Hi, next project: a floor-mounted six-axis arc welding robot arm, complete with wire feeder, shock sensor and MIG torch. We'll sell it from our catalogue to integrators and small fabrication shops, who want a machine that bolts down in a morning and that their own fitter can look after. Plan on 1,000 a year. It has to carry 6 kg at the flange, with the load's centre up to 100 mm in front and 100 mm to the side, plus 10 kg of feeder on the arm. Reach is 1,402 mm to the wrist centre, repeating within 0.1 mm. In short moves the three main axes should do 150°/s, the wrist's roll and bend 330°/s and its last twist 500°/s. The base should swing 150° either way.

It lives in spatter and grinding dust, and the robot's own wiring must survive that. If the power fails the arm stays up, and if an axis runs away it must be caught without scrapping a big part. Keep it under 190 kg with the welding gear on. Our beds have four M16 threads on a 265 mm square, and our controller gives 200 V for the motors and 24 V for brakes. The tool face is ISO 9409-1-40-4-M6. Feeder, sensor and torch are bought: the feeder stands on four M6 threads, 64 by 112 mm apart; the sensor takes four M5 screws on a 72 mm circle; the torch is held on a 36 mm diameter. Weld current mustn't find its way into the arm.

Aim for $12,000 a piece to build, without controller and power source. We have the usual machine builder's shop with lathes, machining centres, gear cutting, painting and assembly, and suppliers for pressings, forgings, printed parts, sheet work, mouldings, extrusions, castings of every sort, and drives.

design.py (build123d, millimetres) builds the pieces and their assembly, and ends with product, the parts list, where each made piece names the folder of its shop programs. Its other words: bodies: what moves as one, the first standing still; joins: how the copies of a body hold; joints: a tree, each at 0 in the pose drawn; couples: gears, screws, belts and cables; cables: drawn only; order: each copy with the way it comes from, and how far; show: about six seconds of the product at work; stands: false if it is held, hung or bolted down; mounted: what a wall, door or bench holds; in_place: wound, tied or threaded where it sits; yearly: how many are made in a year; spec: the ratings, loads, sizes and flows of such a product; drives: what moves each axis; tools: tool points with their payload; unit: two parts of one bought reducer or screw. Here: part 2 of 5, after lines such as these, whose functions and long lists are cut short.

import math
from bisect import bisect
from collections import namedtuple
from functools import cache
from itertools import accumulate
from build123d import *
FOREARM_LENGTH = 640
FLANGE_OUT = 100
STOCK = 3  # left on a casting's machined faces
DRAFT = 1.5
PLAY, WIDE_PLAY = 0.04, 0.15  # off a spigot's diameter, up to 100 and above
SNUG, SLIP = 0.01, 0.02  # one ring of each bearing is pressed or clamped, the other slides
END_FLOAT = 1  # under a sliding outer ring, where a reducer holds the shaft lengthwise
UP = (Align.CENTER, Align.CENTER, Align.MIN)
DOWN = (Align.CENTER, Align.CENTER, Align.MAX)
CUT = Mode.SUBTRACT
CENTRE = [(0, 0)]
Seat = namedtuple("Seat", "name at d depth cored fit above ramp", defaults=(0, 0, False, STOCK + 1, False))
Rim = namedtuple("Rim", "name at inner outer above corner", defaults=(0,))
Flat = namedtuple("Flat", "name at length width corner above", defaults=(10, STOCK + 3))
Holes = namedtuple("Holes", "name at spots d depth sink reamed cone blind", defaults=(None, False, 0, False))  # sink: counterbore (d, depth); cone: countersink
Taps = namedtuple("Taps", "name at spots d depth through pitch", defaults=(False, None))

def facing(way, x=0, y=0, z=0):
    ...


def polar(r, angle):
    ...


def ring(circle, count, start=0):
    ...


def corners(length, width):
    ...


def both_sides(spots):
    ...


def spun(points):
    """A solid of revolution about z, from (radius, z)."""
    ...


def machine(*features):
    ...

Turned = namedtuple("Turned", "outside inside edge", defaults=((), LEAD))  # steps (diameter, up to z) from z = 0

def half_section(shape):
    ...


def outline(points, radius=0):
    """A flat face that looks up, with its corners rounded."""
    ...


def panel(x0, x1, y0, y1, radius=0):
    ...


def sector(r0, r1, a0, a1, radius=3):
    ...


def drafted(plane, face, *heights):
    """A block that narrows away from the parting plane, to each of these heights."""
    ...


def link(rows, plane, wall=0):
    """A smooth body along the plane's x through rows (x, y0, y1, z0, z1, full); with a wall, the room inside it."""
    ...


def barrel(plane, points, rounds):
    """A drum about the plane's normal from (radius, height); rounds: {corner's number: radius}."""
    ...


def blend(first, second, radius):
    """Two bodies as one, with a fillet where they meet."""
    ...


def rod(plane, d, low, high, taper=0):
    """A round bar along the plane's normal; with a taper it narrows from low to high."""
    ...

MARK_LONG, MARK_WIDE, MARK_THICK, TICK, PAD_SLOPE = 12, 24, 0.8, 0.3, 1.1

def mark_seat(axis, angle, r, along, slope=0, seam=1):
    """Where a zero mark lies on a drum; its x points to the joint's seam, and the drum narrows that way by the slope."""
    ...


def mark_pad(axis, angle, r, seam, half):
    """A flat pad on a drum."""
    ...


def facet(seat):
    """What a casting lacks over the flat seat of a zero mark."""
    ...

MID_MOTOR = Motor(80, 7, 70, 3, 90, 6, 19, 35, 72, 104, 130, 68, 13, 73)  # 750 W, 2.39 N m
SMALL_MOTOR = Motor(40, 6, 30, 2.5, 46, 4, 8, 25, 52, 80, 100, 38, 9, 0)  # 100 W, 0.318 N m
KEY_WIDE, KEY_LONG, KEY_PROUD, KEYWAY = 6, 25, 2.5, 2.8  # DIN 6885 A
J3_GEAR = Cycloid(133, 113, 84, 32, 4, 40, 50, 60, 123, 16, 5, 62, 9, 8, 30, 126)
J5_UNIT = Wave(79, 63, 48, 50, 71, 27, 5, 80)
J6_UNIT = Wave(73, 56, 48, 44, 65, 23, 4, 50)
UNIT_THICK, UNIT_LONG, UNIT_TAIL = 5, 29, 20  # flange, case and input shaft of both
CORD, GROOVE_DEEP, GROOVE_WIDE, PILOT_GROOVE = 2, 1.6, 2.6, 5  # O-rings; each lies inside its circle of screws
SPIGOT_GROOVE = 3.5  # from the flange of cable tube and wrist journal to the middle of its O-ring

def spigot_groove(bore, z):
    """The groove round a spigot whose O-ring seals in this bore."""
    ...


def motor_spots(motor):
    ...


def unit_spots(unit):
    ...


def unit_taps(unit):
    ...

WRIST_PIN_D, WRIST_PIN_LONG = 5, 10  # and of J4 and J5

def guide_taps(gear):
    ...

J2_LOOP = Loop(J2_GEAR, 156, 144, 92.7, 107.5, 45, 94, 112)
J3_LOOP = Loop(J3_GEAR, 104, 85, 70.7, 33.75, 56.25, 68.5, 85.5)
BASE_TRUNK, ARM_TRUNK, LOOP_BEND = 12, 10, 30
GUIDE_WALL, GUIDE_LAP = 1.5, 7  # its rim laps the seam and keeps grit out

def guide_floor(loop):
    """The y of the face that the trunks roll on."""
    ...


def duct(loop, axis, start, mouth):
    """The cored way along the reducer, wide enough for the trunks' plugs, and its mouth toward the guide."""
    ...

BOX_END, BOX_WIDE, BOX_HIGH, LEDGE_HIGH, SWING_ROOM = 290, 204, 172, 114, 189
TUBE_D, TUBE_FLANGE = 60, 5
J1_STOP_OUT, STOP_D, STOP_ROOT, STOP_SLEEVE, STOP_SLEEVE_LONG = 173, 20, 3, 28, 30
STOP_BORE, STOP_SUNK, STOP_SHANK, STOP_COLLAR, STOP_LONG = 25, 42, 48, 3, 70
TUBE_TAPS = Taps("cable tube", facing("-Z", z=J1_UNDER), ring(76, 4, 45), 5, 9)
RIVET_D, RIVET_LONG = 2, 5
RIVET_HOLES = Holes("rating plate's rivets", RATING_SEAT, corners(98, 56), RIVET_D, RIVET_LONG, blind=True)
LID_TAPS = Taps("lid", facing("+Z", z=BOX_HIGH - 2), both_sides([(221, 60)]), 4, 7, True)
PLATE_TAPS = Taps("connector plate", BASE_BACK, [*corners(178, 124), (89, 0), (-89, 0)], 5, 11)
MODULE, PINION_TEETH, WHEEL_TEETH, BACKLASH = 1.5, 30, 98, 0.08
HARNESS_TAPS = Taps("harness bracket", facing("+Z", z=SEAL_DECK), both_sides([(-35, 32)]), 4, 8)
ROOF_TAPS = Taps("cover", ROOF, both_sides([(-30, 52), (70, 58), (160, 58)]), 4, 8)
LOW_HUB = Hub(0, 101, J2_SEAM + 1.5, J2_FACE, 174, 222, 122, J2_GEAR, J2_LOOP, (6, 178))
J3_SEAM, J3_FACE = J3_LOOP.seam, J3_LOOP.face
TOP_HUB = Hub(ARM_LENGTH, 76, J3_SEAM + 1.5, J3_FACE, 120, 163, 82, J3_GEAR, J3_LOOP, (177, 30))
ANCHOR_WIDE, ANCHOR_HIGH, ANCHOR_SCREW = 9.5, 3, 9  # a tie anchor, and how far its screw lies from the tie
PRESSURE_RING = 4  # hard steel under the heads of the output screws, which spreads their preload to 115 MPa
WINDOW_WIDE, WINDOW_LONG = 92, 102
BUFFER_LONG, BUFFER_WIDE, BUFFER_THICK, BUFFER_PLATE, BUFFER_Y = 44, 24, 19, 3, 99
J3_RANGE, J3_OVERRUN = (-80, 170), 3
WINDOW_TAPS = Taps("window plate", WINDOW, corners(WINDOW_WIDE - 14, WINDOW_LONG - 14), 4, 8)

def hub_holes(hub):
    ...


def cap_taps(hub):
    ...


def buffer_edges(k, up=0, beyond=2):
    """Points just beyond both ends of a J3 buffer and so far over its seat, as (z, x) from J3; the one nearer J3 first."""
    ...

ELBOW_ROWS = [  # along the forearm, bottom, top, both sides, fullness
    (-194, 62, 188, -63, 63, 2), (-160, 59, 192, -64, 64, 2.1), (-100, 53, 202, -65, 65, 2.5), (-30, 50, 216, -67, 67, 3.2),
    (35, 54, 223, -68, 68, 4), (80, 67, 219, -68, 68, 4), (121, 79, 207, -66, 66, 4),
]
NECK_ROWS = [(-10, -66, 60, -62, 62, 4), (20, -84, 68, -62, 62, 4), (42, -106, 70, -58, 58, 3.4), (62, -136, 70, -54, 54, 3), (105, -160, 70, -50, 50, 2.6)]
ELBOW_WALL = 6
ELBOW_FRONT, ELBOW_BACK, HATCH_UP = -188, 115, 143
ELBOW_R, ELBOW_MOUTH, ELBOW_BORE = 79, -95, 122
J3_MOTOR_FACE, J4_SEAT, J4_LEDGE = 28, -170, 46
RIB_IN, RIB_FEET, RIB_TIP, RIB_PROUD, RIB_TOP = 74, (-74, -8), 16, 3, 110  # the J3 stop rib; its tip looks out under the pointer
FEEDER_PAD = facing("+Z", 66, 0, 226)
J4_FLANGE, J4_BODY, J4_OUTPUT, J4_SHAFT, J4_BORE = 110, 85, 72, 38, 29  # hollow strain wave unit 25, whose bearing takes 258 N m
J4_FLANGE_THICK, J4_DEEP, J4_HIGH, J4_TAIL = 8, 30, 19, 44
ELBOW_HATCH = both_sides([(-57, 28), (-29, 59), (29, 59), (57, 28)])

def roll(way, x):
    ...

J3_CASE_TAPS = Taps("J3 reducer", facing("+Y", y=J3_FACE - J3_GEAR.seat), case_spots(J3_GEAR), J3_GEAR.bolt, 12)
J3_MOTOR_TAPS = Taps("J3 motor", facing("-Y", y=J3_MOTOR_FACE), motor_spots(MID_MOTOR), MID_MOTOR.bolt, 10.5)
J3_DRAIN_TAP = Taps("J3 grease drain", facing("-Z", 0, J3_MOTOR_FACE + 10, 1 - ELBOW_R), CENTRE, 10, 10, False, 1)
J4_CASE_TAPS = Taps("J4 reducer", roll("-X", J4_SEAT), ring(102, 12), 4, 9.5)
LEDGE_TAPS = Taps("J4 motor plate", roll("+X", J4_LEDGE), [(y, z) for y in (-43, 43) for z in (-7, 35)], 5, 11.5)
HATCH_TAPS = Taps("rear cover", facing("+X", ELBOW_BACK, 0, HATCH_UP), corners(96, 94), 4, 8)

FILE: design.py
FEEDER_TAPS = Taps("feeder bracket", FEEDER_PAD, corners(44, 40), 8, 14)
POINTER_TAPS = Taps("J4 pointer", facing("-Z", -170, 0, 50), [(-8, 0), (8, 0)], 4, 9.5)
ELBOW_MARKS = [Plane(mark_seat(Plane.ZX, -90, ELBOW_R - 0.2, 0, PAD_SLOPE).location * Pos(J3_SEAM - 8, 0)), mark_seat(roll("+X", ELBOW_FRONT), 180, 61.8, 9, seam=-1)]
ELBOW_CUTS = [
    Rim("drum end", facing("+Y", y=J3_SEAM), 130, 192, RIB_TOP - J3_SEAM + 2, 4),
    Seat("J3 flange room", facing("+Y", y=J3_SEAM), J3_GEAR.flange + 9, J3_SEAM - J3_FACE + J3_GEAR.seat, 104),
    Seat("J3 reducer pilot", J3_CASE_TAPS.at, J3_GEAR.body, 11, 62, True), J3_CASE_TAPS,
    Seat("J3 motor face", J3_MOTOR_TAPS.at, 104, cored=62),
    Seat("J3 motor pilot", J3_MOTOR_TAPS.at, MID_MOTOR.pilot, 16, 62, True), J3_MOTOR_TAPS,
    Seat("nose", roll("-X", ELBOW_FRONT), 134, cored=66, above=7),
    Seat("J4 flange room", roll("-X", ELBOW_FRONT), J4_FLANGE + 3, J4_SEAT - ELBOW_FRONT, 76),
    Seat("J4 reducer pilot", J4_CASE_TAPS.at, J4_BODY, 16, 76, True), J4_CASE_TAPS,
    Flat("back", HATCH_TAPS.at, 160, 160, 25, 7), HATCH_TAPS,
    Flat("ledges", facing("+X", J4_LEDGE, 0, 139), 104, 64, 7, STOCK + 1), LEDGE_TAPS,
    Flat("feeder pad", FEEDER_PAD, 100, 100, 25), FEEDER_TAPS,
    Flat("pointer pad", POINTER_TAPS.at, 44, 30), POINTER_TAPS,
    J3_DRAIN_TAP, Holes("J3 grease way", J3_DRAIN_TAP.at, CENTRE, 5, 44),
]


def stop_rib():
    """Each end of it lies flat on its buffer when J3 overruns."""
    ends = []
    for k, end in enumerate(J3_RANGE):
        face, back = ([edge.rotate(Axis.Z, -end - math.copysign(J3_OVERRUN, end)) for edge in buffer_edges(k, BUFFER_THICK + up, RIB_PROUD)]
                      for up in (-BUFFER_Y * math.tan(math.radians(DRAFT)), RIB_TIP))
        ends.append([Vector(polar(RIB_IN, RIB_FEET[k])), *face, back[1]])
    with BuildSketch() as section:
        add(outline([*ends[0], *ends[1][::-1]]))
        Circle(RIB_IN, mode=CUT)
        fillet(section.vertices(), 4)
    return drafted(Plane.ZX, section.face(), RIB_TOP)


@cache
def elbow_outside():
    half = blend(*(body.split(Plane.XZ) for body in (link(ELBOW_ROWS, Plane.XZ), link(NECK_ROWS, Plane.ZX))), 24)
    drum = barrel(Plane.ZX.rotated((0, 180, 0)), [(0, ELBOW_MOUTH), (ELBOW_R - 2, ELBOW_MOUTH), (ELBOW_R, 0), (ELBOW_R - 3, J3_SEAM + STOCK), (0, J3_SEAM + STOCK)], {1: 9})
    with BuildPart() as elbow:
        add(blend(half + half.mirror(Plane.XZ), drum, 14))
        add(drafted(Plane.XZ, panel(ELBOW_FRONT - 4, ELBOW_BACK + 4, -100, 260), 100, -100), mode=Mode.INTERSECT)
        add(drafted(Plane.ZX, sector(55, J3_LOOP.outer + 7.5, -60, 100, 8), J3_SEAM + STOCK))  # harness duct
        add(stop_rib())
        add(drafted(Plane.XZ, panel(32, 100, 205, FEEDER_PAD.origin.Z + STOCK, 3), 32, -32))
        add(drafted(Plane.XZ, panel(-186, -154, POINTER_TAPS.at.origin.Z - 2, 70, 2), 9, -9))
        add(mark_pad(Plane.ZX, -90, ELBOW_R, J3_SEAM, 14))
        add(facet(ELBOW_MARKS[1]), mode=CUT)
    return elbow.part


@cache
def elbow_core():
    """The rooms of the J3 and J4 drives."""
    with BuildPart() as core:
        add(link(ELBOW_ROWS, Plane.XZ, ELBOW_WALL))
        extrude(Plane.YZ.offset(J4_SEAT + 14) * panel(-90, 90, 0, 260), ELBOW_BACK - J4_SEAT - 27, mode=Mode.INTERSECT)
        for side in (-1, 1):
            extrude(Plane.YZ.offset(J4_LEDGE - 15) * panel(side * 36, side * 80, 111, 167, 4), 14, mode=CUT)
            extrude(Plane.YZ.offset(J4_LEDGE - 15) * panel(side * 36, side * 51, 111, 167, 4), 15 + STOCK, mode=CUT)
        extrude(Plane.XZ * outline([(-50, 20), (-72, 20), (-96, 46), (-124, 68), (-50, 68)], 4), 24, both=True)  # neck
        extrude(FEEDER_PAD * panel(-32, 32, -30, 30, 6), -21, mode=CUT)
        add(rod(Plane.ZX, 140, J3_MOTOR_FACE + 1, 90), mode=CUT)  # bulkhead
        add(Plane.ZX.rotated((0, 180, 0)) * spun([(0, ELBOW_MOUTH - 25), (ELBOW_BORE / 2, ELBOW_MOUTH - 25), (ELBOW_BORE / 2, ELBOW_MOUTH + 8), (71, ELBOW_MOUTH + 22),
            (71, J3_MOTOR_FACE - 4), (64, J3_MOTOR_FACE + 2), (51.5, J3_MOTOR_FACE + 2), (51, J3_MOTOR_FACE - STOCK), (32, J3_MOTOR_FACE - STOCK), (32, 46), (53, 46), (53, 57),
            (65, 57), (65, J3_SEAM + 30), (0, J3_SEAM + 30)]))
        add(duct(J3_LOOP, Plane.ZX, 10, 58))
        extrude(Plane.ZX.offset(-16) * sector(60, J3_LOOP.outer - 1, 10, 48), 30)
        extrude(Plane.XZ.offset(-28) * outline([(50, 56), (62, 56), (71, 75), (50, 75)], 3), 50)  # the trunks' way up to their connector
        add(roll("-X", J4_SEAT) * spun([(0, -20), (39.5, -20), (39.5, STOCK), (53.5, STOCK), (53.5, 45), (0, 45)]))
        extrude(HATCH_TAPS.at.offset(-16) * outline(ELBOW_HATCH, 8), 45)
    return core.part


def make_elbow_housing():
    with BuildPart() as elbow:
        add(elbow_outside())
        add(elbow_core(), mode=CUT)
        machine(*ELBOW_CUTS)
    return elbow.part


# ---------------------------------------------------------------- forearm: the wrist centre at the origin, the elbow toward +x
FOREARM_ROWS = [(146, -49, 49, -56, 56, 6), (200, -50, 50, -57, 57, 5), (240, -50, 50, -54, 54, 3.2), (285, -49, 49, -50, 50, 2.2),
                (350, -47, 47, -47, 47, 2), (410, -48, 48, -48, 48, 2), (436, -50, 50, -50, 50, 2)]
FOREARM_WALL = 5.5
FORK_GAP, FORK_DEEP, FORK_SIDE, FORK_SEAT = 40, 150, 52, 47
NOSE_R, HEAD_FULL, HEAD_END, HEAD_HALF, HEAD_CORNER = 52, 70, 232, 58, 30
MARK_PAD = [(-44, 8), (-40, 52), (-16, 67), (10, 67), (36, 30)]  # of the J5 zero mark, on one prong
HUB_THICK, COLLAR_THICK, FOREARM_COLLAR, FOREARM_PILOT = 9, 13, 126, 88
FORK_HOLE = 66  # in the fork's floor: a straight driver reaches the J4 output screws through it
BRIDGE_AT, BRIDGE_THICK, GRIP_BORE = 248, 8, 17  # a bridge across the neck holds the leads' front grip; the driver passes above and below it
NECK_CUTS = [Holes("cable grip", facing("-X", BRIDGE_AT), CENTRE, GRIP_BORE, BRIDGE_THICK), Taps("neck screw", facing("-Z", 393, 0, -52), CENTRE, 8, 11, True)]
GASKET_THICK, GASKET_GAP = 1, 0.8  # under the covers
J5_PIN_OUT = 44  # a 4 mm pin through the fork into the wrist sets J5's zero
FOREARM_END = FOREARM_LENGTH + J4_SEAT - J4_HIGH - HUB_THICK
BELT_PITCH, BELT_WIDE, PULLEY_TEETH, J4_PULLEY_TEETH, WRIST_BELT_TEETH, J4_BELT_TEETH = 3, 9, 24, 40, 149, 68  # HTD 3M
WRIST_CENTRES, J4_CENTRES = BELT_PITCH * (WRIST_BELT_TEETH - PULLEY_TEETH) / 2, 53.45
MOTOR_OFF = 22  # the wrist motors lie crosswise, above and below the axis
MOTOR_BACK = math.sqrt(WRIST_CENTRES ** 2 - MOTOR_OFF ** 2)
CAP_FLANGE, CAP_BODY, CAP_SPOTS = 73, 56, ring(65, 8, 22.5)  # the bearing cap opposite the J5 reducer
FORK_BORES = [(J5_UNIT.flange, J5_UNIT.body, unit_spots(J5_UNIT)), (CAP_FLANGE, CAP_BODY, CAP_SPOTS)]
SLACKEN, TIGHTEN = 3.5, 1.5  # each belt's motor slides so far in its slots
COVER_SPOTS = both_sides([(-23, 40), (84, 50), (204, 50)])
SIDES = [facing("+Y", y=FORK_SIDE), facing("-Y", y=-FORK_SIDE)]  # the J5 drive's side, the J6 drive's side
SUNK = FORK_SIDE - FORK_SEAT
FORK_TAPS = [Taps("wrist bearing", side.offset(-SUNK), spots, 3, FORK_SEAT - FORK_GAP, True) for side, (*_, spots) in zip(SIDES, FORK_BORES)]
COVER_TAPS = [Taps("cover", side, COVER_SPOTS, 3, 7) for side in SIDES]
SLIDE_TAPS = [Taps("motor plate", side.offset(-SUNK), [(142, -MOTOR_OFF - 12), (142, -MOTOR_OFF + 12)], 4, FORK_SEAT - FORK_GAP, True) for side in SIDES]
COLLAR_TAPS = Taps("collar screws", facing("+X", FOREARM_END), ring(113, 6, 30), 5, COLLAR_THICK, True)
FOREARM_MARK = mark_seat(COLLAR_TAPS.at, 180, 61.6, -MARK_LONG / 2 - 0.4)
FOREARM_CUTS = [
    *[cut for k, side in enumerate(SIDES) for cut in (
        Flat("cover seat", Plane(side.location * Pos(90, 0)), 330, 150, 25),
        Seat("flange room", side, FORK_BORES[k][0] + 2, SUNK, above=0.5),
        Seat("wrist bore", side.offset(-SUNK), FORK_BORES[k][1], 7, 0, True),
        Flat("motor plate seat", Plane(side.location * Pos(170.5, -MOTOR_OFF, -SUNK)), 85, 45, 5, SUNK + 1),
        FORK_TAPS[k], COVER_TAPS[k], SLIDE_TAPS[k])],
    Holes("J5 zero pin", SIDES[1], [(-J5_PIN_OUT, 0)], 4, FORK_SIDE - FORK_GAP, reamed=True), Flat("zero mark's seat", FOREARM_MARK, 24, 36, 5, 3),
    Seat("collar", COLLAR_TAPS.at, FOREARM_COLLAR + 6, cored=78, above=6),
    Seat("hub pilot", COLLAR_TAPS.at, FOREARM_PILOT, 5, 78, True), COLLAR_TAPS,
]


def head_outline(inset=0):
    """The side of the fork, and the rim of its cover."""
    with BuildSketch() as side:
        back = (HEAD_END - HEAD_CORNER, HEAD_HALF - HEAD_CORNER)
        slant = math.degrees(math.atan2(back[1], HEAD_FULL) + math.acos((NOSE_R - HEAD_CORNER) / math.hypot(HEAD_FULL, back[1])))
        with BuildLine():
            nose = CenterArc((0, 0), NOSE_R - inset, slant, 360 - 2 * slant)
            bend = HEAD_CORNER - inset
            arcs = [nose, CenterArc((HEAD_FULL, -back[1]), bend, -slant, slant - 90), CenterArc((back[0], -back[1]), bend, -90, 90),
                    CenterArc(back, bend, 0, 90), CenterArc((HEAD_FULL, back[1]), bend, 90, slant - 90)]
            for before, after in zip(arcs, arcs[1:] + arcs[:1]):
                Line(before @ 1, after @ 0)
        make_face()
    face = side.face()
    return face if face.normal_at().Z > 0 else -face


@cache
def forearm_outside():
    cheek = drafted(Plane.XY, panel(-70, 250, -FORK_SIDE - 4, -FORK_GAP), 75, -75)
    with BuildPart() as prongs:
        extrude(Plane.XZ * head_outline(), 60, both=True)
        extrude(Plane.XZ * outline(MARK_PAD, 8), 60)
        add(cheek + cheek.mirror(Plane.XZ), mode=Mode.INTERSECT)
    with BuildPart() as collar:
        add(rod(Plane.YZ, FOREARM_COLLAR, 420, 460))
        add(drafted(Plane.XY, panel(FOREARM_END - COLLAR_THICK, FOREARM_END + 4, -80, 80), 70, -70), mode=Mode.INTERSECT)
    with BuildPart() as forearm:
        add(link(FOREARM_ROWS, Plane.XY))
        add(drafted(Plane.XY, panel(FORK_DEEP, 450, -80, 80), 70, -70), mode=Mode.INTERSECT)
        add([prongs.part, collar.part, rod(NECK_CUTS[1].at, 18, -8, 0, 8)])
    return forearm.part


@cache
def forearm_core():
    """The neck's hollow and the motors' room."""
    with BuildPart() as core:
        add(link(FOREARM_ROWS, Plane.XY, FOREARM_WALL))
        extrude(Plane.YZ.offset(FORK_DEEP + 8) * panel(-70, 70, -70, 70), 265, mode=Mode.INTERSECT)
        with BuildSketch(Plane.YZ.offset(BRIDGE_AT)) as bridge:
            Circle(GRIP_BORE / 2 + 6)
            Rectangle(2 * FORK_SIDE, BRIDGE_THICK - 1)
            fillet(bridge.vertices().filter_by_position(Axis.X, -GRIP_BORE, GRIP_BORE), 3)
        extrude(amount=BRIDGE_THICK, mode=CUT)
        add(rod(Plane.YZ, 80, 400, FOREARM_END + 35))
        add(rod(Plane.YZ, FORK_HOLE, FORK_DEEP - 10, FORK_DEEP + 12))
        extrude(Plane.XZ * panel(159, 221, -44, 44, 7), FORK_SIDE + 25, both=True)
    return core.part


def make_forearm():
    with BuildPart() as forearm:
        add(forearm_outside())
        add(forearm_core(), mode=CUT)
        machine(*FOREARM_CUTS, *NECK_CUTS)
    return forearm.part


COVER_HIGH, COVER_WALL, COVER_ROUND, COVER_GRIP, COVER_BOSS = 22.5, 2.5, 12, 14, 10


def cover_dome(inset):
    with BuildPart() as dome:
        extrude(head_outline(inset), COVER_HIGH - inset, taper=2)
        fillet(dome.edges().group_by(Axis.Z)[-1], COVER_ROUND - inset)
    return dome.part


@cache
def cover_room():
    with BuildPart() as room:
        add(cover_dome(COVER_WALL))
        for x, y in COVER_SPOTS:  # each boss runs out into the rim
            outward = math.degrees(math.atan2(y, min(x, 0)))
            with BuildSketch(Plane.XY.offset(-1)):
                with Locations(Pos(x, y) * Rot(0, 0, outward) * Pos(5, 0)):
                    SlotCenterToCenter(10, COVER_BOSS - 2)
            extrude(amount=COVER_HIGH + 1, taper=-2, mode=CUT)
    return room.part


def cover_pin():
    return spun([(0, 0), (1.7, 0), (1.95, COVER_GRIP), (3.1, COVER_GRIP), (3.4, COVER_HIGH + 1), (0, COVER_HIGH + 1)])


def make_forearm_cover():
    with BuildPart() as cover:
        add(cover_dome(0))
        add(cover_room(), mode=CUT)
        with Locations(*COVER_SPOTS):
            add(cover_pin(), mode=CUT)
    return cover.part


# ---------------------------------------------------------------- wrist body: the flange toward -x
WRIST_R, WRIST_HALF, WRIST_FRONT = 41, 38, 56
J5_FACE = FORK_SEAT + UNIT_THICK - UNIT_LONG
J5_WEB, JOURNAL_SEAT, JOURNAL_PILOT, MITRE_BEARING_AT = 5, 30, 37, 29
J5_HOLES = Holes("J5 output screws", facing("-Y", y=J5_FACE - J5_WEB), unit_taps(J5_UNIT).spots, 5.5, J5_WEB)
J5_PIN = Holes("dowel", facing("+Y", y=J5_FACE), [(15, 0)], WRIST_PIN_D, J5_WEB, reamed=True)
JOURNAL_TAPS = Taps("journal", facing("-Y", y=-JOURNAL_SEAT), ring(46, 6, 30), 3, 8)
NOSE_TAPS = Taps("nose", facing("-X", -WRIST_FRONT), unit_spots(J6_UNIT), 3, 8)
WRIST_GREASE_TAPS = [Taps("mitre gears' grease", facing(way, z=side * WRIST_R), CENTRE, 10, 11, False, 1) for way, side in (("+Z", 1), ("-Z", -1))]  # inlet and outlet
WRIST_GREASE = [feature for taps in WRIST_GREASE_TAPS for feature in (taps, Holes("grease way", taps.at, CENTRE, 6, 24))]
WRIST_CUTS = [
    Flat("journal side", facing("-Y", y=-WRIST_HALF), 92, 92),
    Seat("journal room", facing("-Y", y=-WRIST_HALF), 55, WRIST_HALF - JOURNAL_SEAT, above=0.5),
    Seat("journal pilot", JOURNAL_TAPS.at, JOURNAL_PILOT, JOURNAL_SEAT + J5_FACE - J5_WEB, 0, True, ramp=True), JOURNAL_TAPS,
    Holes("J5 zero pin", facing("-Y", y=-WRIST_HALF), [(-J5_PIN_OUT, 0)], 4, 7, blind=True),
    Flat("reducer side", facing("+Y", y=WRIST_HALF), 92, 92),
    Seat("J5 reducer room", facing("+Y", y=WRIST_HALF), J5_UNIT.body + 2, WRIST_HALF - J5_FACE - 1.5, above=0.5),
    Seat("J5 output pilot", facing("+Y", y=J5_FACE + 1.5), J5_UNIT.output, 1.5, 0, True),
    J5_HOLES._replace(at=J5_PIN.at), J5_PIN,
    Flat("front", NOSE_TAPS.at, 88, 88),
    Seat("J6 reducer pilot", NOSE_TAPS.at, J6_UNIT.pilot, WRIST_FRONT - MITRE_BEARING_AT - 7, 0, True),
    Seat("mitre shaft bearing", facing("-X", -MITRE_BEARING_AT - 7), 24 + SLIP, 7 + END_FLOAT, 0, True),
    Seat("mitre gear's way", facing("-X", END_FLOAT - MITRE_BEARING_AT), 22, 19 - END_FLOAT, above=0.5), NOSE_TAPS,
]


@cache
def wrist_outside():
    with BuildPart() as wrist:
        add(rod(Plane.XZ, 2 * WRIST_R, -50, 50))
        add(rod(Plane.YZ, 2 * WRIST_HALF - 1, -70, 0))
        add(drafted(Plane.XY, panel(-WRIST_FRONT - STOCK, 60, -WRIST_HALF - STOCK, WRIST_HALF + STOCK), 50, -50), mode=Mode.INTERSECT)
    return wrist.part


def wrist_core():
    with BuildPart() as core:
        add([rod(Plane.XZ, 28, -12, 65), rod(Plane.YZ, 16, -45, 0), rod(Plane.YZ, 42, -82, -39)])
    return core.part


def make_wrist_body():
    with BuildPart() as wrist:
        add(wrist_outside())
        add(wrist_core(), mode=CUT)
        machine(*WRIST_CUTS, *WRIST_GREASE)
    return wrist.part


# ---------------------------------------------------------------- covers and plates, cut from sheet
Sheet = namedtuple("Sheet", "thick face holes drilled", defaults=((),))  # holes: (diameter, spots), cut with the outline
SKIN = 2


def disc(d):
    return Face(Wire.make_circle(d / 2))


def less(face, *openings):
    return face.cut(*openings).faces()[0]


PANEL_THICK = 6
CONNECTOR_SPOTS = [(-56, 22), (-2, 22)]  # power and signals stand upright, with their levers leaning apart
CONNECTOR_SCREWS = corners(32, 83)  # size 10 B bulkhead housing, EN 175301-801
CONNECTOR_TAPS = Taps("connectors", facing("+Z", z=PANEL_THICK), [(x + a, y + b) for x, y in CONNECTOR_SPOTS for a, b in CONNECTOR_SCREWS], 4, PANEL_THICK, True)
BOARD_WIDE, BOARD_LONG, BOARD_THICK, BOARD_AT, STANDOFF = 52, 86, 1.6, (52, 15), 8
BOARD_SPOTS, BOARD_PLUG = corners(BOARD_WIDE - 9, BOARD_LONG - 9), (0, -38)
CELL_SPOTS = [(-9, -20), (9, -20)]  # plus pins of the two AA holders
HOLDER_PEGS = [(x + a, y + b) for x, y in CELL_SPOTS for a, b in ((-6, 2.75), (6, 49.2))]
# The encoders' cells come out on a hatch of their own, whose lead is long enough to lay it down
BOARD_TAPS = Taps("battery board", facing("+Z", z=PANEL_THICK), BOARD_SPOTS, 3, PANEL_THICK, True)
BATTERY_TAPS = Taps("battery hatch", facing("+Z", *BOARD_AT, PANEL_THICK), both_sides([(0, 49)]), 4, PANEL_THICK, True)
BATTERY_WINDOW = Pos(BOARD_AT) * outline(corners(BOARD_WIDE + 2, BOARD_LONG + 2), 1.5)
BATTERY_HATCH = Sheet(PANEL_THICK, outline(corners(62, 110), 5), [], [Holes("screws", BOARD_TAPS.at, BATTERY_TAPS.spots, 4.5, PANEL_THICK), BOARD_TAPS])
UNION_SPOTS, EARTH_SPOT = [(22, -52), (48, -52)], (-70, -46)
EARTH_TAP = Taps("earth screw", facing("+Z", z=PANEL_THICK), [EARTH_SPOT], 5, PANEL_THICK, True)

CONNECTOR_PLATE = Sheet(PANEL_THICK, less(panel(-97, 97, -80, 80, 8), *(panel(x - 17.5, x + 17.5, y - 30, y + 30, 3) for x, y in CONNECTOR_SPOTS), BATTERY_WINDOW),
                        [(14.5, UNION_SPOTS)], [Holes("plate screws", facing("+Z", z=PANEL_THICK), PLATE_TAPS.spots, 5.5, PANEL_THICK), CONNECTOR_TAPS, BATTERY_TAPS, EARTH_TAP])
BOX_LID = Sheet(SKIN, less(panel(179, 231, -70, 70, 3), disc(2 * SWING_ROOM + 6)), [(4.5, LID_TAPS.spots)])
RATING_PLATE = Sheet(0.8, panel(-53, 53, -32, 32, 3), [(RIVET_D + 0.3, RIVET_HOLES.spots)])
TURRET_COVER = Sheet(SKIN, outline(both_sides([(-68, 52), (35, 66), (184, 66)]), 12), [(4.5, ROOF_TAPS.spots)])
WINDOW_PLATE = Sheet(SKIN, panel(-WINDOW_WIDE / 2, WINDOW_WIDE / 2, -WINDOW_LONG / 2, WINDOW_LONG / 2, 7), [(4.5, WINDOW_TAPS.spots)])
SHOULDER_CAP, ELBOW_CAP = (Sheet(SKIN, disc(hub.recess + 20), [(4.5, cap_taps(hub).spots)]) for hub in (LOW_HUB, TOP_HUB))
GLAND_SPOT = (42, -22)
ELBOW_COVER = Sheet(SKIN, panel(-64, 64, -63, 63, 32), [(4.5, HATCH_TAPS.spots), (12.4, [GLAND_SPOT])])
POINTER = Sheet(8, outline(both_sides([(-70, 4), (-16, 8), (16, 8)]), 2), [], [Holes("screws", facing("-Z"), POINTER_TAPS.spots, 4.5, 8)])
SLIDE_THICK = 4
SLOT = Pos((SLACKEN - TIGHTEN) / 2, 0) * SlotCenterToCenter(SLACKEN + TIGHTEN, 4.5)
SMALL_MOTOR_TAPS = Taps("motor", facing("+Z", z=SLIDE_THICK), motor_spots(SMALL_MOTOR), SMALL_MOTOR.bolt, SLIDE_THICK, True)
MOTOR_PLATE = Sheet(SLIDE_THICK, less(panel(-53, 24, -21.5, 21.5, 4), *(Pos(x - MOTOR_BACK, y + MOTOR_OFF) * SLOT for x, y in SLIDE_TAPS[0].spots)),
                    [(SMALL_MOTOR.pilot + 0.4, CENTRE)], [SMALL_MOTOR_TAPS])  # the slots tension the belt
INSULATOR_THICK, BRACKET_THICK = 20, 8
INSULATOR_SPOTS, FEEDER_SPOTS = both_sides([(42, 24), (82, 24)]), both_sides([(62, 56), (126, 56)])
INSULATOR_TAPS = Taps("feeder bracket", facing("-Z"), INSULATOR_SPOTS, 6, 13.5)
INSULATOR_HOLES = [Holes("feeder screws", facing("-Z"), FEEDER_SPOTS, 6.6, INSULATOR_THICK),
                   Holes("screw heads", facing("-Z"), [spot for spot in FEEDER_TAPS.spots if spot[0] > 0], 18, INSULATOR_THICK)]
INSULATOR_FROM, INSULATOR_TO, INSULATOR_HALF = 0, 140, 72
FEEDER_BRACKET = Sheet(BRACKET_THICK, panel(-36, 96, -36, 36, 6), [(9, FEEDER_TAPS.spots)], [Holes("insulator screws", facing("-Z"), INSULATOR_SPOTS, 6.6, BRACKET_THICK)])
# Mated pairs of crimp connectors in a panel: poles in each row, their pitch, the body, how far it reaches under and over the panel's face, the screws' distance
Coupler = namedtuple("Coupler", "rows pitch long wide under over screws")
POWER_COUPLER = Coupler((12, 12), 4.2, 52, 10, 12, 21, 61)
ENCODER_COUPLER = Coupler((17, 16, 17), 2.77, 53, 11, 12, 21, 61.1)  # D-sub shell 5, IEC 60807-3
WRIST_POWER_COUPLER = Coupler((6, 6), 3, 19, 8, 13, 12, 28)
WRIST_SIGNAL_COUPLER = Coupler((8, 8), 3, 25, 8, 13, 12, 34)
COUPLER_EAR = 2


def coupler_window(coupler, spot):
    return Pos(spot) * outline(corners(coupler.long + 0.6, coupler.wide + 0.6), 1)


def coupler_taps(plane, thick, couplers):
    return Taps("connectors", plane, [(x + side * coupler.screws / 2, y) for coupler, (x, y) in couplers for side in (-1, 1)], 3, thick, True)


J4_PLATE_THICK = 10
J4_SLIDE_SPOTS, PILLAR_SPOTS, PILLAR_LONG = [(-36, -3), (36, -3)], [(-31, 0), (31, 0)], 25
J4_PLATE_TAPS = [Taps("motor slide", facing("+Z", 0, J4_CENTRES, J4_PLATE_THICK), J4_SLIDE_SPOTS, 4, J4_PLATE_THICK, True),
                 Taps("pillars", facing("+Z", z=J4_PLATE_THICK), PILLAR_SPOTS, 4, J4_PLATE_THICK, True)]
J4_PLATE = Sheet(J4_PLATE_THICK, less(outline([(-36, -29), (36, -29), (50, -15), (50, 50), (38, 62), (-38, 62), (-50, 50), (-50, -15)], 6), panel(-29, 29, 29.5, 80, 4)), [(43, CENTRE)])
ELBOW_COUPLERS = [(WRIST_POWER_COUPLER, (0, -39)), (WRIST_SIGNAL_COUPLER, (0, -27))]
ELBOW_PANEL_LIFT = 8  # their plate passes the rear opening so much higher, with the liner in its slot
ELBOW_PANEL_TAPS = coupler_taps(facing("+Z", z=SKIN), SKIN, ELBOW_COUPLERS)
ELBOW_PANEL = Sheet(SKIN, less(outline([(-20, -47), (20, -47), (37, -20), (37, 15), (-37, 15), (-37, -20)], 3), panel(-11, 11, -11 - ELBOW_PANEL_LIFT, 11, 10),
                               *(coupler_window(*pair) for pair in ELBOW_COUPLERS)), [(4.5, PILLAR_SPOTS)], [ELBOW_PANEL_TAPS])
J4_SLIDE = Sheet(SLIDE_THICK, less(outline([(-22, -21.5), (22, -21.5), (43, -9), (43, 6), (23, 21.5), (-23, 21.5), (-43, 6), (-43, -9)], 4),
                                   *(Pos(spot) * Rot(0, 0, 90) * SLOT for spot in J4_SLIDE_SPOTS)), [(SMALL_MOTOR.pilot + 0.4, CENTRE)], [SMALL_MOTOR_TAPS])
J4_PLATE_CUTS = [Seat("bearing seat", facing("+Z", z=J4_PLATE_THICK), 47 + SLIP, 7 + END_FLOAT, 43, True),
                 Holes("ledge screws", facing("+Z", z=J4_PLATE_THICK), LEDGE_TAPS.spots, 5.5, J4_PLATE_THICK), *J4_PLATE_TAPS]
J2_RING, J3_RING = (Sheet(PRESSURE_RING, disc(hub.recess - 1), [(hub_holes(hub).d, hub_holes(hub).spots), (2 * hub.gear.out_circle - hub.recess - 2, CENTRE)]) for hub in (LOW_HUB, TOP_HUB))
J5_RING = Sheet(2, disc(JOURNAL_PILOT - 0.5), [(J5_HOLES.d, J5_HOLES.spots), (14, CENTRE)])  # it spreads each screw's 10 kN to 115 MPa
ZERO_MARK = Sheet(MARK_THICK, panel(-MARK_LONG / 2, MARK_LONG / 2, -MARK_WIDE / 2, MARK_WIDE / 2, 1), [])
COVER_GASKET = Sheet(GASKET_THICK, less(head_outline(), less(head_outline(4), *(Pos(spot) * disc(COVER_BOSS + 1) for spot in COVER_SPOTS))), [(3.4, COVER_SPOTS)])


def sheet(shape, *features):
    with BuildPart() as plate:
        with BuildSketch():
            add(shape.face)
            for d, spots in shape.holes:
                with Locations(*spots):
                    Circle(d / 2, mode=CUT)
        extrude(amount=shape.thick)
        machine(*shape.drilled, *features)
    return plate.part


def make_connector_plate():
    return sheet(CONNECTOR_PLATE)


def make_box_lid():
    return sheet(BOX_LID)


def make_rating_plate():
    return sheet(RATING_PLATE)


def make_turret_cover():
    return sheet(TURRET_COVER)


def make_window_plate():
    return sheet(WINDOW_PLATE)


def make_shoulder_cap():
    return sheet(SHOULDER_CAP)


def make_elbow_cap():
    return sheet(ELBOW_CAP)


def make_elbow_cover():
    return sheet(ELBOW_COVER)


def make_j4_pointer():
    return sheet(POINTER)


def make_j2_pressure_ring():
    return sheet(J2_RING)


def make_j3_pressure_ring():
    return sheet(J3_RING)


def make_j5_pressure_ring():
    return sheet(J5_RING)


def make_battery_hatch():
    return sheet(BATTERY_HATCH)


def make_elbow_connector_plate():
    return sheet(ELBOW_PANEL)


def make_cover_gasket():
    return sheet(COVER_GASKET)


def make_zero_mark():
    with BuildPart() as mark:
        extrude(ZERO_MARK.face, MARK_THICK)
        with Locations((0, 0, MARK_THICK)):
            Box(MARK_LONG, TICK, TICK, align=DOWN, mode=CUT)
    return mark.part


def make_wrist_motor_plate():
    return sheet(MOTOR_PLATE)


def make_j4_motor_plate():
    return sheet(J4_PLATE, *J4_PLATE_CUTS)


def make_j4_motor_slide():
    return sheet(J4_SLIDE)


def make_feeder_bracket():
    return sheet(FEEDER_BRACKET)


def make_insulating_plate():
    with BuildPart() as plate:
        extrude(panel(INSULATOR_FROM, INSULATOR_TO, -INSULATOR_HALF, INSULATOR_HALF), INSULATOR_THICK)
        machine(INSULATOR_TAPS, *INSULATOR_HOLES)
    return plate.part


def make_battery_board():
    return sheet(Sheet(BOARD_THICK, panel(-BOARD_WIDE / 2, BOARD_WIDE / 2, -BOARD_LONG / 2, BOARD_LONG / 2), [(3.2, BOARD_SPOTS), (2.64, HOLDER_PEGS)]))


POST_BACK, POST_TOE, POST_HALF, POST_HIGH, POST_THICK, POST_NOTCH = -53, -24, 38, 140, 4, 64  # harness bracket
SHELF_END, SHELF_HALF, POST_WAIST = 34, 27, 90  # its shelf carries the turret's connectors, and is narrow enough to let a driver down to the foot
TURRET_COUPLERS = [(POWER_COUPLER, (-3, 0)), (POWER_COUPLER, (-3, -16)), (ENCODER_COUPLER, (-3, 16))]
SHELF_TAPS = coupler_taps(facing("+Z", z=POST_HIGH), POST_THICK, TURRET_COUPLERS)
POST_EARTH_TAP = Taps("earth screw", facing("-X", POST_BACK, 28, 48), CENTRE, 5, POST_THICK, True)
POST_CLEAT_HOLE = Holes("cable clamp", facing("+X", POST_BACK + POST_THICK, 0, 78), CENTRE, 6.6, POST_THICK)


def make_harness_bracket():
    with BuildPart() as bracket:
        with BuildSketch(Plane.XZ):
            add(panel(POST_BACK, SHELF_END + 20, 0, POST_HIGH, 2 * POST_THICK))
            add(panel(POST_BACK + POST_THICK, SHELF_END + 30, POST_THICK, POST_HIGH - POST_THICK, POST_THICK), mode=CUT)
            add([panel(POST_TOE, SHELF_END, 0, POST_THICK), panel(SHELF_END, SHELF_END + 30, 0, POST_HIGH)], mode=CUT)
        extrude(amount=POST_HALF, both=True)
        for side in (-1, 1):
            extrude(Plane.XY.offset(POST_WAIST) * panel(POST_BACK, SHELF_END, side * SHELF_HALF, side * POST_HALF), POST_HIGH, mode=CUT)
        for pair in TURRET_COUPLERS:
            extrude(SHELF_TAPS.at * coupler_window(*pair), -POST_THICK, mode=CUT)
        Cylinder(POST_NOTCH / 2, 10, mode=CUT)
        with Locations(*HARNESS_TAPS.spots):
            Hole(4.5 / 2)
        machine(SHELF_TAPS, POST_EARTH_TAP, POST_CLEAT_HOLE)
    return bracket.part


# ---------------------------------------------------------------- harness guides, lying on the screw heads at z = 0
TIE_WIDE, TIE_THICK = 3.6, 1


def guide_tray(loop):
    """Floor and rim."""
    inner, high = loop.gear.body / 2 + 0.4, loop.seam + GUIDE_LAP - guide_floor(loop) + GUIDE_WALL
    lean = high * math.tan(math.radians(0.6))
    return spun([(inner, 0), (loop.r, 0), (loop.r - lean, high), (loop.r - GUIDE_WALL - 0.2 + lean, high), (loop.r - GUIDE_WALL - 0.2, GUIDE_WALL), (inner, GUIDE_WALL)])


def guide_feet(loop):
    return [Pos(spot) * rod(Plane.XY, 8, 0, -loop.gear.bolt, 2) for spot in guide_taps(loop.gear).spots]


def guide_openings(loop):
    """The window toward the duct, and a notch for each tie."""
    half = loop.tie + 6
    window = [Pos(0, 0, z) * sector(loop.r - GUIDE_WALL - 0.65 - draft, loop.r + 3, loop.duct - half - draft, loop.duct + half + draft, 0.4).outer_wire()
              for z, draft in ((0, 0.25), (GUIDE_WALL + ARM_TRUNK + 1.5, 0))]
    notch = panel(loop.gear.body / 2 - 2, loop.gear.body / 2 + TIE_THICK + 0.4, -TIE_WIDE / 2 - 0.3, TIE_WIDE / 2 + 0.3)
    return [Solid.make_loft(window, ruled=True), *(Solid.extrude(Rot(0, 0, loop.duct + side * loop.tie) * notch, (0, 0, GUIDE_WALL)) for side in (-1, 1))]


def guide_holes(loop):
    return Holes("screws", facing("+Z", z=GUIDE_WALL), guide_taps(loop.gear).spots, 3.4, GUIDE_WALL + loop.gear.bolt, cone=6.72)


def harness_guide(loop):
    with BuildPart() as guide:
        add([guide_tray(loop), *guide_feet(loop)])
        add(guide_openings(loop), mode=CUT)
        machine(guide_holes(loop))
    return guide.part


def make_j2_harness_guide():
    return harness_guide(J2_LOOP)


def make_j3_harness_guide():
    return harness_guide(J3_LOOP)


def harness_tie(loop):
    """A bought cable tie round a trunk and the guide's floor, with its head underneath."""
    inner, outer = loop.gear.body / 2 + TIE_THICK + 0.4, loop.r - GUIDE_WALL - 0.65
    with BuildPart() as tie:
        with BuildSketch(Plane.XZ):
            add(panel(inner - TIE_THICK, outer + TIE_THICK, -TIE_THICK, GUIDE_WALL + ARM_TRUNK + 0.2 + TIE_THICK, 1.2))
            add(panel(inner + 2, inner + 7, -4.5, -0.5, 0.5))
            add(panel(inner, outer, 0, GUIDE_WALL + ARM_TRUNK + 0.2), mode=CUT)
        extrude(amount=TIE_WIDE / 2, both=True)
    return tie.part


ANCHOR_SLOT = TIE_THICK + 0.2
ANCHOR_HOLE = Holes("screw", facing("+Z", z=ANCHOR_HIGH), [(0, ANCHOR_SCREW)], 4.3, ANCHOR_HIGH, cone=8.96)


def make_tie_anchor():
    """Bought; the tie passes under it."""
    with BuildPart() as anchor:
        with BuildSketch():
            SlotCenterPoint((0, ANCHOR_SCREW / 2), (0, 0), ANCHOR_WIDE)
        extrude(amount=ANCHOR_HIGH)
        Box(ANCHOR_WIDE, TIE_WIDE + 0.4, ANCHOR_SLOT, align=UP, mode=CUT)
        machine(ANCHOR_HOLE)
    return anchor.part


def make_anchor_tie():
    """A bought cable tie round a trunk and its anchor."""
    half, top = ARM_TRUNK / 2 + 0.2, ANCHOR_HIGH + ARM_TRUNK + 0.4
    with BuildPart() as tie:
        with BuildSketch(Plane.XZ):
            add(panel(-half - TIE_THICK, half + TIE_THICK, ANCHOR_SLOT - TIE_THICK, top + TIE_THICK, 1.2))
            add(panel(-2.5, 2.5, top + 0.5, top + 4.5, 0.5))
            add(panel(-half, half, ANCHOR_SLOT, top), mode=CUT)
        extrude(amount=TIE_WIDE / 2, both=True)
    return tie.part


# ---------------------------------------------------------------- turned pieces
TUBE_LONG, TUBE_BORE = 148, 54
CABLE_TUBE = Turned([(88, TUBE_FLANGE), (TUBE_D - PLAY, TUBE_LONG)], [(TUBE_BORE, TUBE_LONG)], 1)
CABLE_TUBE_HOLES = Holes("flange screws", facing("-Z"), TUBE_TAPS.spots, 5.5, TUBE_FLANGE)
CABLE_TUBE_GROOVE = spigot_groove(TUBE_D, TUBE_FLANGE + SPIGOT_GROOVE)
SUN_D, SUN_HIGH, SUN_SUNK, WHEEL_WIDE, PINION_WIDE = 116, 80, 2, 14, 17
SUN_TAPS = Taps("centre gear", facing("+Z", z=SUN_HIGH), ring(102, 6), 5, 10)
CENTRE_GEAR = Turned([(MODULE * (WHEEL_TEETH + 2), WHEEL_WIDE), (85, 16), (80 + SNUG, 25.5)], [(SUN_D, SUN_SUNK), (66, 25.5)])
CENTRE_GEAR_HOLES = Holes("gear screws", facing("+Z", z=WHEEL_WIDE), SUN_TAPS.spots, 5.5, WHEEL_WIDE - SUN_SUNK, (10, 6))
PINION = Turned([(MODULE * (PINION_TEETH + 2), PINION_WIDE), (34, 31)], [(MID_MOTOR.shaft, 31)])
STOP_PIN = Turned([(STOP_BORE + 0.02, STOP_SHANK), (STOP_SLEEVE + 1, STOP_SHANK + STOP_COLLAR), (STOP_D, STOP_SHANK + STOP_COLLAR + STOP_LONG)], edge=1)
LINER_D, LINER_WALL, LINER_STOP = 19, 1, 2  # it stops on a shoulder in the hub, and its rear end runs in the liner support
HUB_BOSS, HUB_FACE, HUB_PILOT = 20, 24, 4
HUB_BACK = HUB_FACE + HUB_THICK
J4_HUB = Turned([(30, HUB_BOSS), (FOREARM_PILOT - PLAY, HUB_FACE), (FOREARM_COLLAR, HUB_BACK), (J4_OUTPUT + 8, HUB_BACK + HUB_PILOT)],
                [(LINER_D - 2 * LINER_WALL, LINER_STOP), (LINER_D + 0.15, HUB_BACK - 2), (J4_SHAFT + 4, HUB_BACK), (J4_OUTPUT, HUB_BACK + HUB_PILOT)], 0.3)
J4_OUTPUT_TAPS = Taps("output", facing("+Z", z=J4_HIGH), ring(52, 8, 22.5), 5, 9)
J4_PIN = Holes("dowel", J4_OUTPUT_TAPS.at, [(28, 0)], WRIST_PIN_D, WRIST_PIN_LONG / 2, blind=True)
J4_HUB_CUTS = [Holes("output screws", facing("+Z", z=HUB_BACK), J4_OUTPUT_TAPS.spots, 5.5, HUB_BACK - HUB_BOSS),
               Holes("collar screws", facing("+Z", z=HUB_BACK), COLLAR_TAPS.spots, 5.5, HUB_THICK, (9.5, 5.2)),
               Holes("dowel", facing("+Z", z=HUB_BACK), J4_PIN.spots, WRIST_PIN_D, HUB_BACK - HUB_BOSS, reamed=True)]
SUPPORT_LONG, SUPPORT_WIDE, SUPPORT_THICK, SUPPORT_BEARING = 74, 30, 12, 6
SUPPORT_CUTS = [Holes("liner", facing("-Z"), CENTRE, LINER_D - 2 * LINER_WALL, SUPPORT_THICK, (LINER_D + 0.25, SUPPORT_BEARING)), Holes("screws", facing("-Z"), PILLAR_SPOTS, 4.5, SUPPORT_THICK)]
LINER_LONG = HUB_BACK - LINER_STOP + J4_HIGH - J4_SEAT + J4_LEDGE + J4_PLATE_THICK + PILLAR_LONG + SKIN + SUPPORT_BEARING - 1
PULLEY_HUB, PULLEY_FLANGE, PULLEY_FACE = 5, 1, 10
PULLEY_LONG, BELT_AT = PULLEY_HUB + 2 * PULLEY_FLANGE + PULLEY_FACE, PULLEY_HUB + PULLEY_FLANGE + PULLEY_FACE / 2
DRIVE_FROM, J4_PULLEY_AT = J4_SEAT + J4_TAIL - 12, J4_LEDGE + J4_PLATE_THICK + SLIDE_THICK + 1
DRIVE_SEAT, DRIVE_BORE, DRIVE_SPIGOT = 35, 23, 4  # the J4 pulley is centred on the tube's end and screwed to it, and clamps the bearing's inner ring
DRIVE_LONG = J4_LEDGE + J4_PLATE_THICK + DRIVE_SPIGOT - DRIVE_FROM
DRIVE_TUBE = Turned([(J4_SHAFT + 8, 16), (DRIVE_SEAT + 3, DRIVE_LONG - DRIVE_SPIGOT - 7), (DRIVE_SEAT - SLIP, DRIVE_LONG)], [(J4_SHAFT, 12), (DRIVE_BORE, DRIVE_LONG)])
DRIVE_TUBE_TAPS = [Taps("set screw", facing(way, *polar(J4_SHAFT / 2 + 4, angle), 7), CENTRE, 4, 4.5, True) for way, angle in (("+X", 0), ("+Y", 90))]
DRIVE_END_TAPS = Taps("pulley", facing("+Z", z=DRIVE_LONG), ring(29, 4, 45), 3, 9.5)
MITRE_TEETH, MITRE_BACK, MITRE_FRONT = 20, 20, 7  # module 1; its back and front from the crossing of the axes
PULLEY_AT = FORK_SEAT + UNIT_THICK + 2.5
JOURNAL_FROM = MITRE_BACK + 1
JOURNAL_LONG = FORK_SEAT + UNIT_THICK - JOURNAL_FROM
CROSS_SEAL, CROSS_BEARING_AT = (10, 18, 4), 4.5  # a lip seal keeps the mitre gears' grease from the bearings and the belt
JOURNAL = Turned([(JOURNAL_PILOT - PLAY, JOURNAL_SEAT - JOURNAL_FROM), (53, 14), (33, JOURNAL_LONG - 9), (30 - SLIP, JOURNAL_LONG)],
                 [(CROSS_SEAL[1], CROSS_SEAL[2]), (16 - SNUG, CROSS_BEARING_AT + 5), (13, JOURNAL_LONG - 5), (16 - SNUG, JOURNAL_LONG)])
JOURNAL_HOLES = Holes("flange screws", facing("+Z", z=14), JOURNAL_TAPS.spots, 3.4, 5)
JOURNAL_GROOVE = spigot_groove(JOURNAL_PILOT, JOURNAL_SEAT - JOURNAL_FROM - SPIGOT_GROOVE)
BEARING_CAP = Turned([(CAP_FLANGE, UNIT_THICK), (CAP_BODY - PLAY, 10)], [(38, 2), (42 - SNUG, 10)])
BEARING_CAP_HOLES = Holes("flange screws", facing("-Z"), CAP_SPOTS, 3.4, UNIT_THICK)
SHAFT_D, FLAT_AT = 8, 3.5
CROSS_SHAFT = Turned([(SHAFT_D, MITRE_BACK - MITRE_FRONT), (CROSS_SEAL[0], JOURNAL_FROM + CROSS_BEARING_AT - MITRE_FRONT), (SHAFT_D - SLIP, PULLEY_AT + PULLEY_LONG - MITRE_FRONT)], edge=0.3)
MITRE_SCREW_AT = MITRE_BACK - 3.5
CROSS_FLATS = [Flat("set screw flat", facing("+X", FLAT_AT, 0, z - MITRE_FRONT), 16, 5, 2, 1) for z in (MITRE_SCREW_AT, PULLEY_AT + PULLEY_HUB / 2)]
SPACER = Turned([(10.5, 2.5)], [(8.1, 2.5)], 0.2)
MITRE_SHAFT = Turned([(SHAFT_D, MITRE_BACK - MITRE_FRONT), (15 + SNUG, MITRE_BEARING_AT + 5 - MITRE_FRONT), (17.5, 45)], edge=0.3)
MITRE_SOCKET = Seat("input socket", facing("+Z", z=45), SHAFT_D, MITRE_FRONT + 45 + UNIT_TAIL - WRIST_FRONT, 0, True)  # the reducer's shaft bottoms in it, which sets the mesh
MITRE_SHAFT_TAP = Taps("set screw", facing("+X", 17.5 / 2, 0, 39), CENTRE, 4, 5.5, True)
NOSE_LONG = 33
WRIST_NOSE = Turned([(2 * WRIST_HALF - 1, NOSE_LONG)], [(J6_UNIT.body, 24), (53, NOSE_LONG - 4), (58, NOSE_LONG)])
NOSE_HOLES = Holes("nose screws", facing("+Z", z=NOSE_LONG), unit_spots(J6_UNIT), 3.4, NOSE_LONG)
NOSE_MARK = Holes("J6 zero mark", NOSE_HOLES.at, [(-32, 0)], 2, 1, blind=True)
FLANGE_MARK = Holes("J6 zero mark", facing("-X", -25, 0, 13.5), CENTRE, 2, 1, blind=True)
FLANGE_LONG = FLANGE_OUT - WRIST_FRONT - UNIT_LONG + 1.5
TOOL_FLANGE = Turned([(50, FLANGE_LONG)], [(J6_UNIT.output, 1.5), (12, FLANGE_LONG - 4), (25, FLANGE_LONG)])  # ISO 9409-1-40-4-M6
TOOL_FACE = facing("+Z", z=FLANGE_LONG)
TOOL_TAPS = Taps("tool", TOOL_FACE, ring(40, 4, 45), 6, 9.5)
TOOL_FLANGE_CUTS = [Holes("output screws", TOOL_FACE, unit_taps(J6_UNIT).spots, 4.5, FLANGE_LONG, (7.5, 9)), Holes("dowel", TOOL_FACE, [(20, 0)], 6, FLANGE_LONG, reamed=True), TOOL_TAPS]
ADAPTER_THICK, ADAPTER_SUNK, M6_WASHER = 16, 11, 1.6  # the adapter is of laminate: it insulates sensor and torch from the robot, with 3.4 mm of air over its screws
SENSOR_ADAPTER = Turned([(25 - PLAY, 3), (100, 3 + ADAPTER_THICK)], [(14, ADAPTER_THICK), (25, 3 + ADAPTER_THICK)])
ADAPTER_FACE = facing("+Z", z=3 + ADAPTER_THICK)
SENSOR_TAPS = Taps("sensor", ADAPTER_FACE, ring(72, 4), 5, 11.5)
ADAPTER_CUTS = [Holes("flange screws", ADAPTER_FACE, TOOL_TAPS.spots, 6.6, ADAPTER_THICK, (12.5, ADAPTER_SUNK)), Holes("dowel", ADAPTER_FACE, [(20, 0)], 6, ADAPTER_THICK, reamed=True), SENSOR_TAPS]
SENSOR_LONG, SENSOR_GRIP = 80, 40
SENSOR_HOLES = Holes("sensor screws", facing("+Z", z=SENSOR_LONG), SENSOR_TAPS.spots, 5.5, SENSOR_LONG, (9.5, SENSOR_LONG - SENSOR_GRIP))
HOLDER_TAPS = Taps("torch holder", facing("+Z", z=SENSOR_LONG), ring(58, 4, 45), 5, 10)
TORCH_HOLDER = Turned([(72, 6), (42, 59)])
TONGUE_FROM, TONGUE_MIDDLE, TONGUE_HALF, LINK_THICK = 26, 43, 6, 8
LINK_BACK, TORCH_UP, TORCH_TILT = FLANGE_OUT + ADAPTER_THICK + SENSOR_LONG + TONGUE_MIDDLE, 102, 4
HOLDER_LINK_TAPS = Taps("torch link", facing("-Y", 0, -TONGUE_HALF, TONGUE_MIDDLE), [(10, 0)], 8, 2 * TONGUE_HALF, True)
HOLDER_PIN = Holes("dowel", HOLDER_LINK_TAPS.at, [(-6, 0)], 6, 2 * TONGUE_HALF, reamed=True)
HOLDER_END_TAP = Taps("end screw", facing("+Z", z=TORCH_HOLDER.outside[-1][1]), [(9, 0)], 6, 8.5)
HOLDER_CUTS = [Seat("sensor pilot", facing("-Z"), 20, 3, 0, True), Holes("sensor screws", facing("-Z"), HOLDER_TAPS.spots, 5.5, 6),
               *[Flat("tongue", facing(way, 0, side * TONGUE_HALF, TONGUE_FROM + 22), 66, 44, 10, 16) for way, side in (("+Y", 1), ("-Y", -1))], HOLDER_LINK_TAPS, HOLDER_PIN, HOLDER_END_TAP]
CLAMP_D, CLAMP_BORE, CLAMP_LONG, CLAMP_SLIT, CLAMP_TAB, PINCH_OUT = 64, 36, 24, 2, 69, 24
CLAMP_SEAT = Seat("torch seat", facing("+Z", z=CLAMP_LONG / 2), CLAMP_BORE, CLAMP_LONG + 1, 0, True)
CLAMP_LINK_TAPS = Taps("torch link", facing("-Y", 0, -TONGUE_HALF), [(-48, 0)], 8, 2 * TONGUE_HALF, True)
CLAMP_PIN = Holes("dowel", CLAMP_LINK_TAPS.at, [(-62, 0)], 6, 2 * TONGUE_HALF, reamed=True)
PINCH_HOLE = Holes("pinch screw", facing("-Y", PINCH_OUT, -7), CENTRE, 6.6, 6)
PINCH_CUTS = [Flat("pinch screw's seat", Plane(PINCH_HOLE.at.location * Pos(5.5, 0)), 22, 11, 5, 20), PINCH_HOLE, Taps("pinch screw", facing("-Y", PINCH_OUT, CLAMP_SLIT / 2), CENTRE, 6, 9.5)]
LINK_SCREWS, LINK_PINS = ([(0, low.spots[0][0]), (polar(high.spots[0][0], TORCH_TILT)[1], TORCH_UP + polar(high.spots[0][0], TORCH_TILT)[0])]
                          for low, high in ((HOLDER_LINK_TAPS, CLAMP_LINK_TAPS), (HOLDER_PIN, CLAMP_PIN)))
TORCH_LINK = Sheet(LINK_THICK, panel(-15, 15, -14, 66, 3), [])
LINK_CUTS = [Holes("screws", facing("+Z", z=LINK_THICK), LINK_SCREWS, 8.5, LINK_THICK, cone=17.92), Holes("dowels", facing("+Z", z=LINK_THICK), LINK_PINS, 6, LINK_THICK, reamed=True)]


def turned(shape, *features):
    with BuildPart() as piece:
        revolve(half_section(shape), Axis.Z)
        machine(*features)
    return piece.part


def spur_teeth(teeth):
    """An involute wheel of 20 degrees, with a tooth on +x."""
    pitch_r, pressure = MODULE * teeth / 2, math.radians(20)
    base_r, root_r, tip_r = pitch_r * math.cos(pressure), pitch_r - 1.25 * MODULE, pitch_r + MODULE + 0.2

    def half_angle(r):
        unwound = math.acos(min(base_r / r, 1))
        return math.degrees((math.pi * MODULE / 2 - BACKLASH) / (2 * pitch_r) + math.tan(pressure) - pressure - math.tan(unwound) + unwound)

    radii = [root_r + (tip_r - root_r) * k / 4 for k in range(5)]
    flanks = [[Vector(polar(r, 360 * k / teeth + side * half_angle(r))) for r in radii[::-side]] for k in range(teeth) for side in (-1, 1)]
    return Face(Wire([edge for flank, after in zip(flanks, flanks[1:] + flanks[:1]) for edge in (Edge.make_spline(flank), Edge.make_line(flank[-1], after[0]))]))


def make_j1_cable_tube():
    return turned(CABLE_TUBE, CABLE_TUBE_GROOVE, CABLE_TUBE_HOLES)


def make_j1_centre_gear():
    with BuildPart() as gear:
        add(turned(CENTRE_GEAR, CENTRE_GEAR_HOLES))
        extrude(Pos(0, 0, -1) * spur_teeth(WHEEL_TEETH), 40, mode=Mode.INTERSECT)
    return gear.part


def make_j1_pinion():
    with BuildPart() as pinion:
        revolve(half_section(PINION), Axis.Z)
        extrude(Pos(0, 0, -1) * spur_teeth(PINION_TEETH), 40, mode=Mode.INTERSECT)
        extrude(panel(0, MID_MOTOR.shaft / 2 + KEYWAY, -KEY_WIDE / 2, KEY_WIDE / 2), 40, mode=CUT)
    return pinion.part


def make_j4_hub():
    return turned(J4_HUB, *J4_HUB_CUTS)


def make_j4_drive_tube():
    return turned(DRIVE_TUBE, *DRIVE_TUBE_TAPS, DRIVE_END_TAPS)


def make_j4_cable_liner():
    with BuildPart() as liner:
        Cylinder(LINER_D / 2, LINER_LONG, align=UP)
        Hole(LINER_D / 2 - LINER_WALL)
    return liner.part


def make_liner_support():
    with BuildPart() as support:
        Box(SUPPORT_LONG, SUPPORT_WIDE, SUPPORT_THICK, align=UP)
        machine(*SUPPORT_CUTS)
    return support.part


def make_j1_stop_pin():
    with BuildPart() as pin:
        revolve(half_section(STOP_PIN), Axis.Z)
        fillet(pin.edges().filter_by(GeomType.CIRCLE).sort_by_distance((0, 0, STOP_SHANK + STOP_COLLAR))[0], STOP_ROOT)
    return pin.part


def make_wrist_journal():
    return turned(JOURNAL, JOURNAL_GROOVE, JOURNAL_HOLES)


def make_bearing_cap():
    return turned(BEARING_CAP, BEARING_CAP_HOLES)


def make_cross_shaft():
    return turned(CROSS_SHAFT, *CROSS_FLATS)


def make_pulley_spacer():
    return turned(SPACER)


def make_mitre_shaft():
    return turned(MITRE_SHAFT, MITRE_SOCKET, CROSS_FLATS[0], MITRE_SHAFT_TAP)


def make_wrist_nose():
    return turned(WRIST_NOSE, NOSE_HOLES, NOSE_MARK)


def make_tool_flange():
    return turned(TOOL_FLANGE, *TOOL_FLANGE_CUTS, FLANGE_MARK)


def make_sensor_adapter():
    return turned(SENSOR_ADAPTER, *ADAPTER_CUTS)


def make_torch_holder():
    return turned(TORCH_HOLDER, *HOLDER_CUTS)


def make_torch_link():
    return sheet(TORCH_LINK, *LINK_CUTS)


def clamp_outline():
    with BuildSketch() as shape:
        Circle(CLAMP_D / 2)
        add(panel(-CLAMP_TAB, 0, -TONGUE_HALF, TONGUE_HALF, 2))
        fillet([v for v in shape.vertices() if abs(math.hypot(v.X, v.Y) - CLAMP_D / 2) < 0.01], 4.5)
    return shape.face()


def make_torch_clamp():
    with BuildPart() as clamp:
        extrude(clamp_outline(), CLAMP_LONG / 2, both=True)
        machine(CLAMP_SEAT, CLAMP_LINK_TAPS, CLAMP_PIN, *PINCH_CUTS)
        extrude(panel(0, CLAMP_D, -CLAMP_SLIT / 2, CLAMP_SLIT / 2), CLAMP_LONG, both=True, mode=CUT)
    return clamp.part

# ---------------------------------------------------------------- bought: servo motors, flange face on z = 0, shaft up, plugs toward +x
def groove(bore, z, way=-1):
    r = (bore + CORD) / 2
    return spun([(r - GROOVE_WIDE / 2, z), (r + GROOVE_WIDE / 2, z), (r + GROOVE_WIDE / 2, z + way * GROOVE_DEEP), (r - GROOVE_WIDE / 2, z + way * GROOVE_DEEP)])


def motor_frame(m):
    """The frame's section, with its corners cleared for the flange screws."""
    with BuildSketch() as frame:
        Rectangle(m.frame - 2, m.frame - 2)
        Circle(m.circle / 2 - 0.9 * m.bolt + (0 if m.o_ring else 3), mode=Mode.INTERSECT)
        with Locations(*ring(m.circle, 4, 45)):
            Circle(m.bolt, mode=CUT)
    return frame.face()


def plug_ends(m):
    """Where the leads leave their keyed plugs: power, encoder to the side, encoder toward the flange."""
    out = m.frame / 2 + m.socket - 1
    return Vector(out, m.socket if m.o_ring else 0, -m.stator + m.socket / 2 + 3), Vector(out, 0, -m.brake - 6), Vector(out - m.socket / 2, -m.socket / 2, -m.brake - 3)
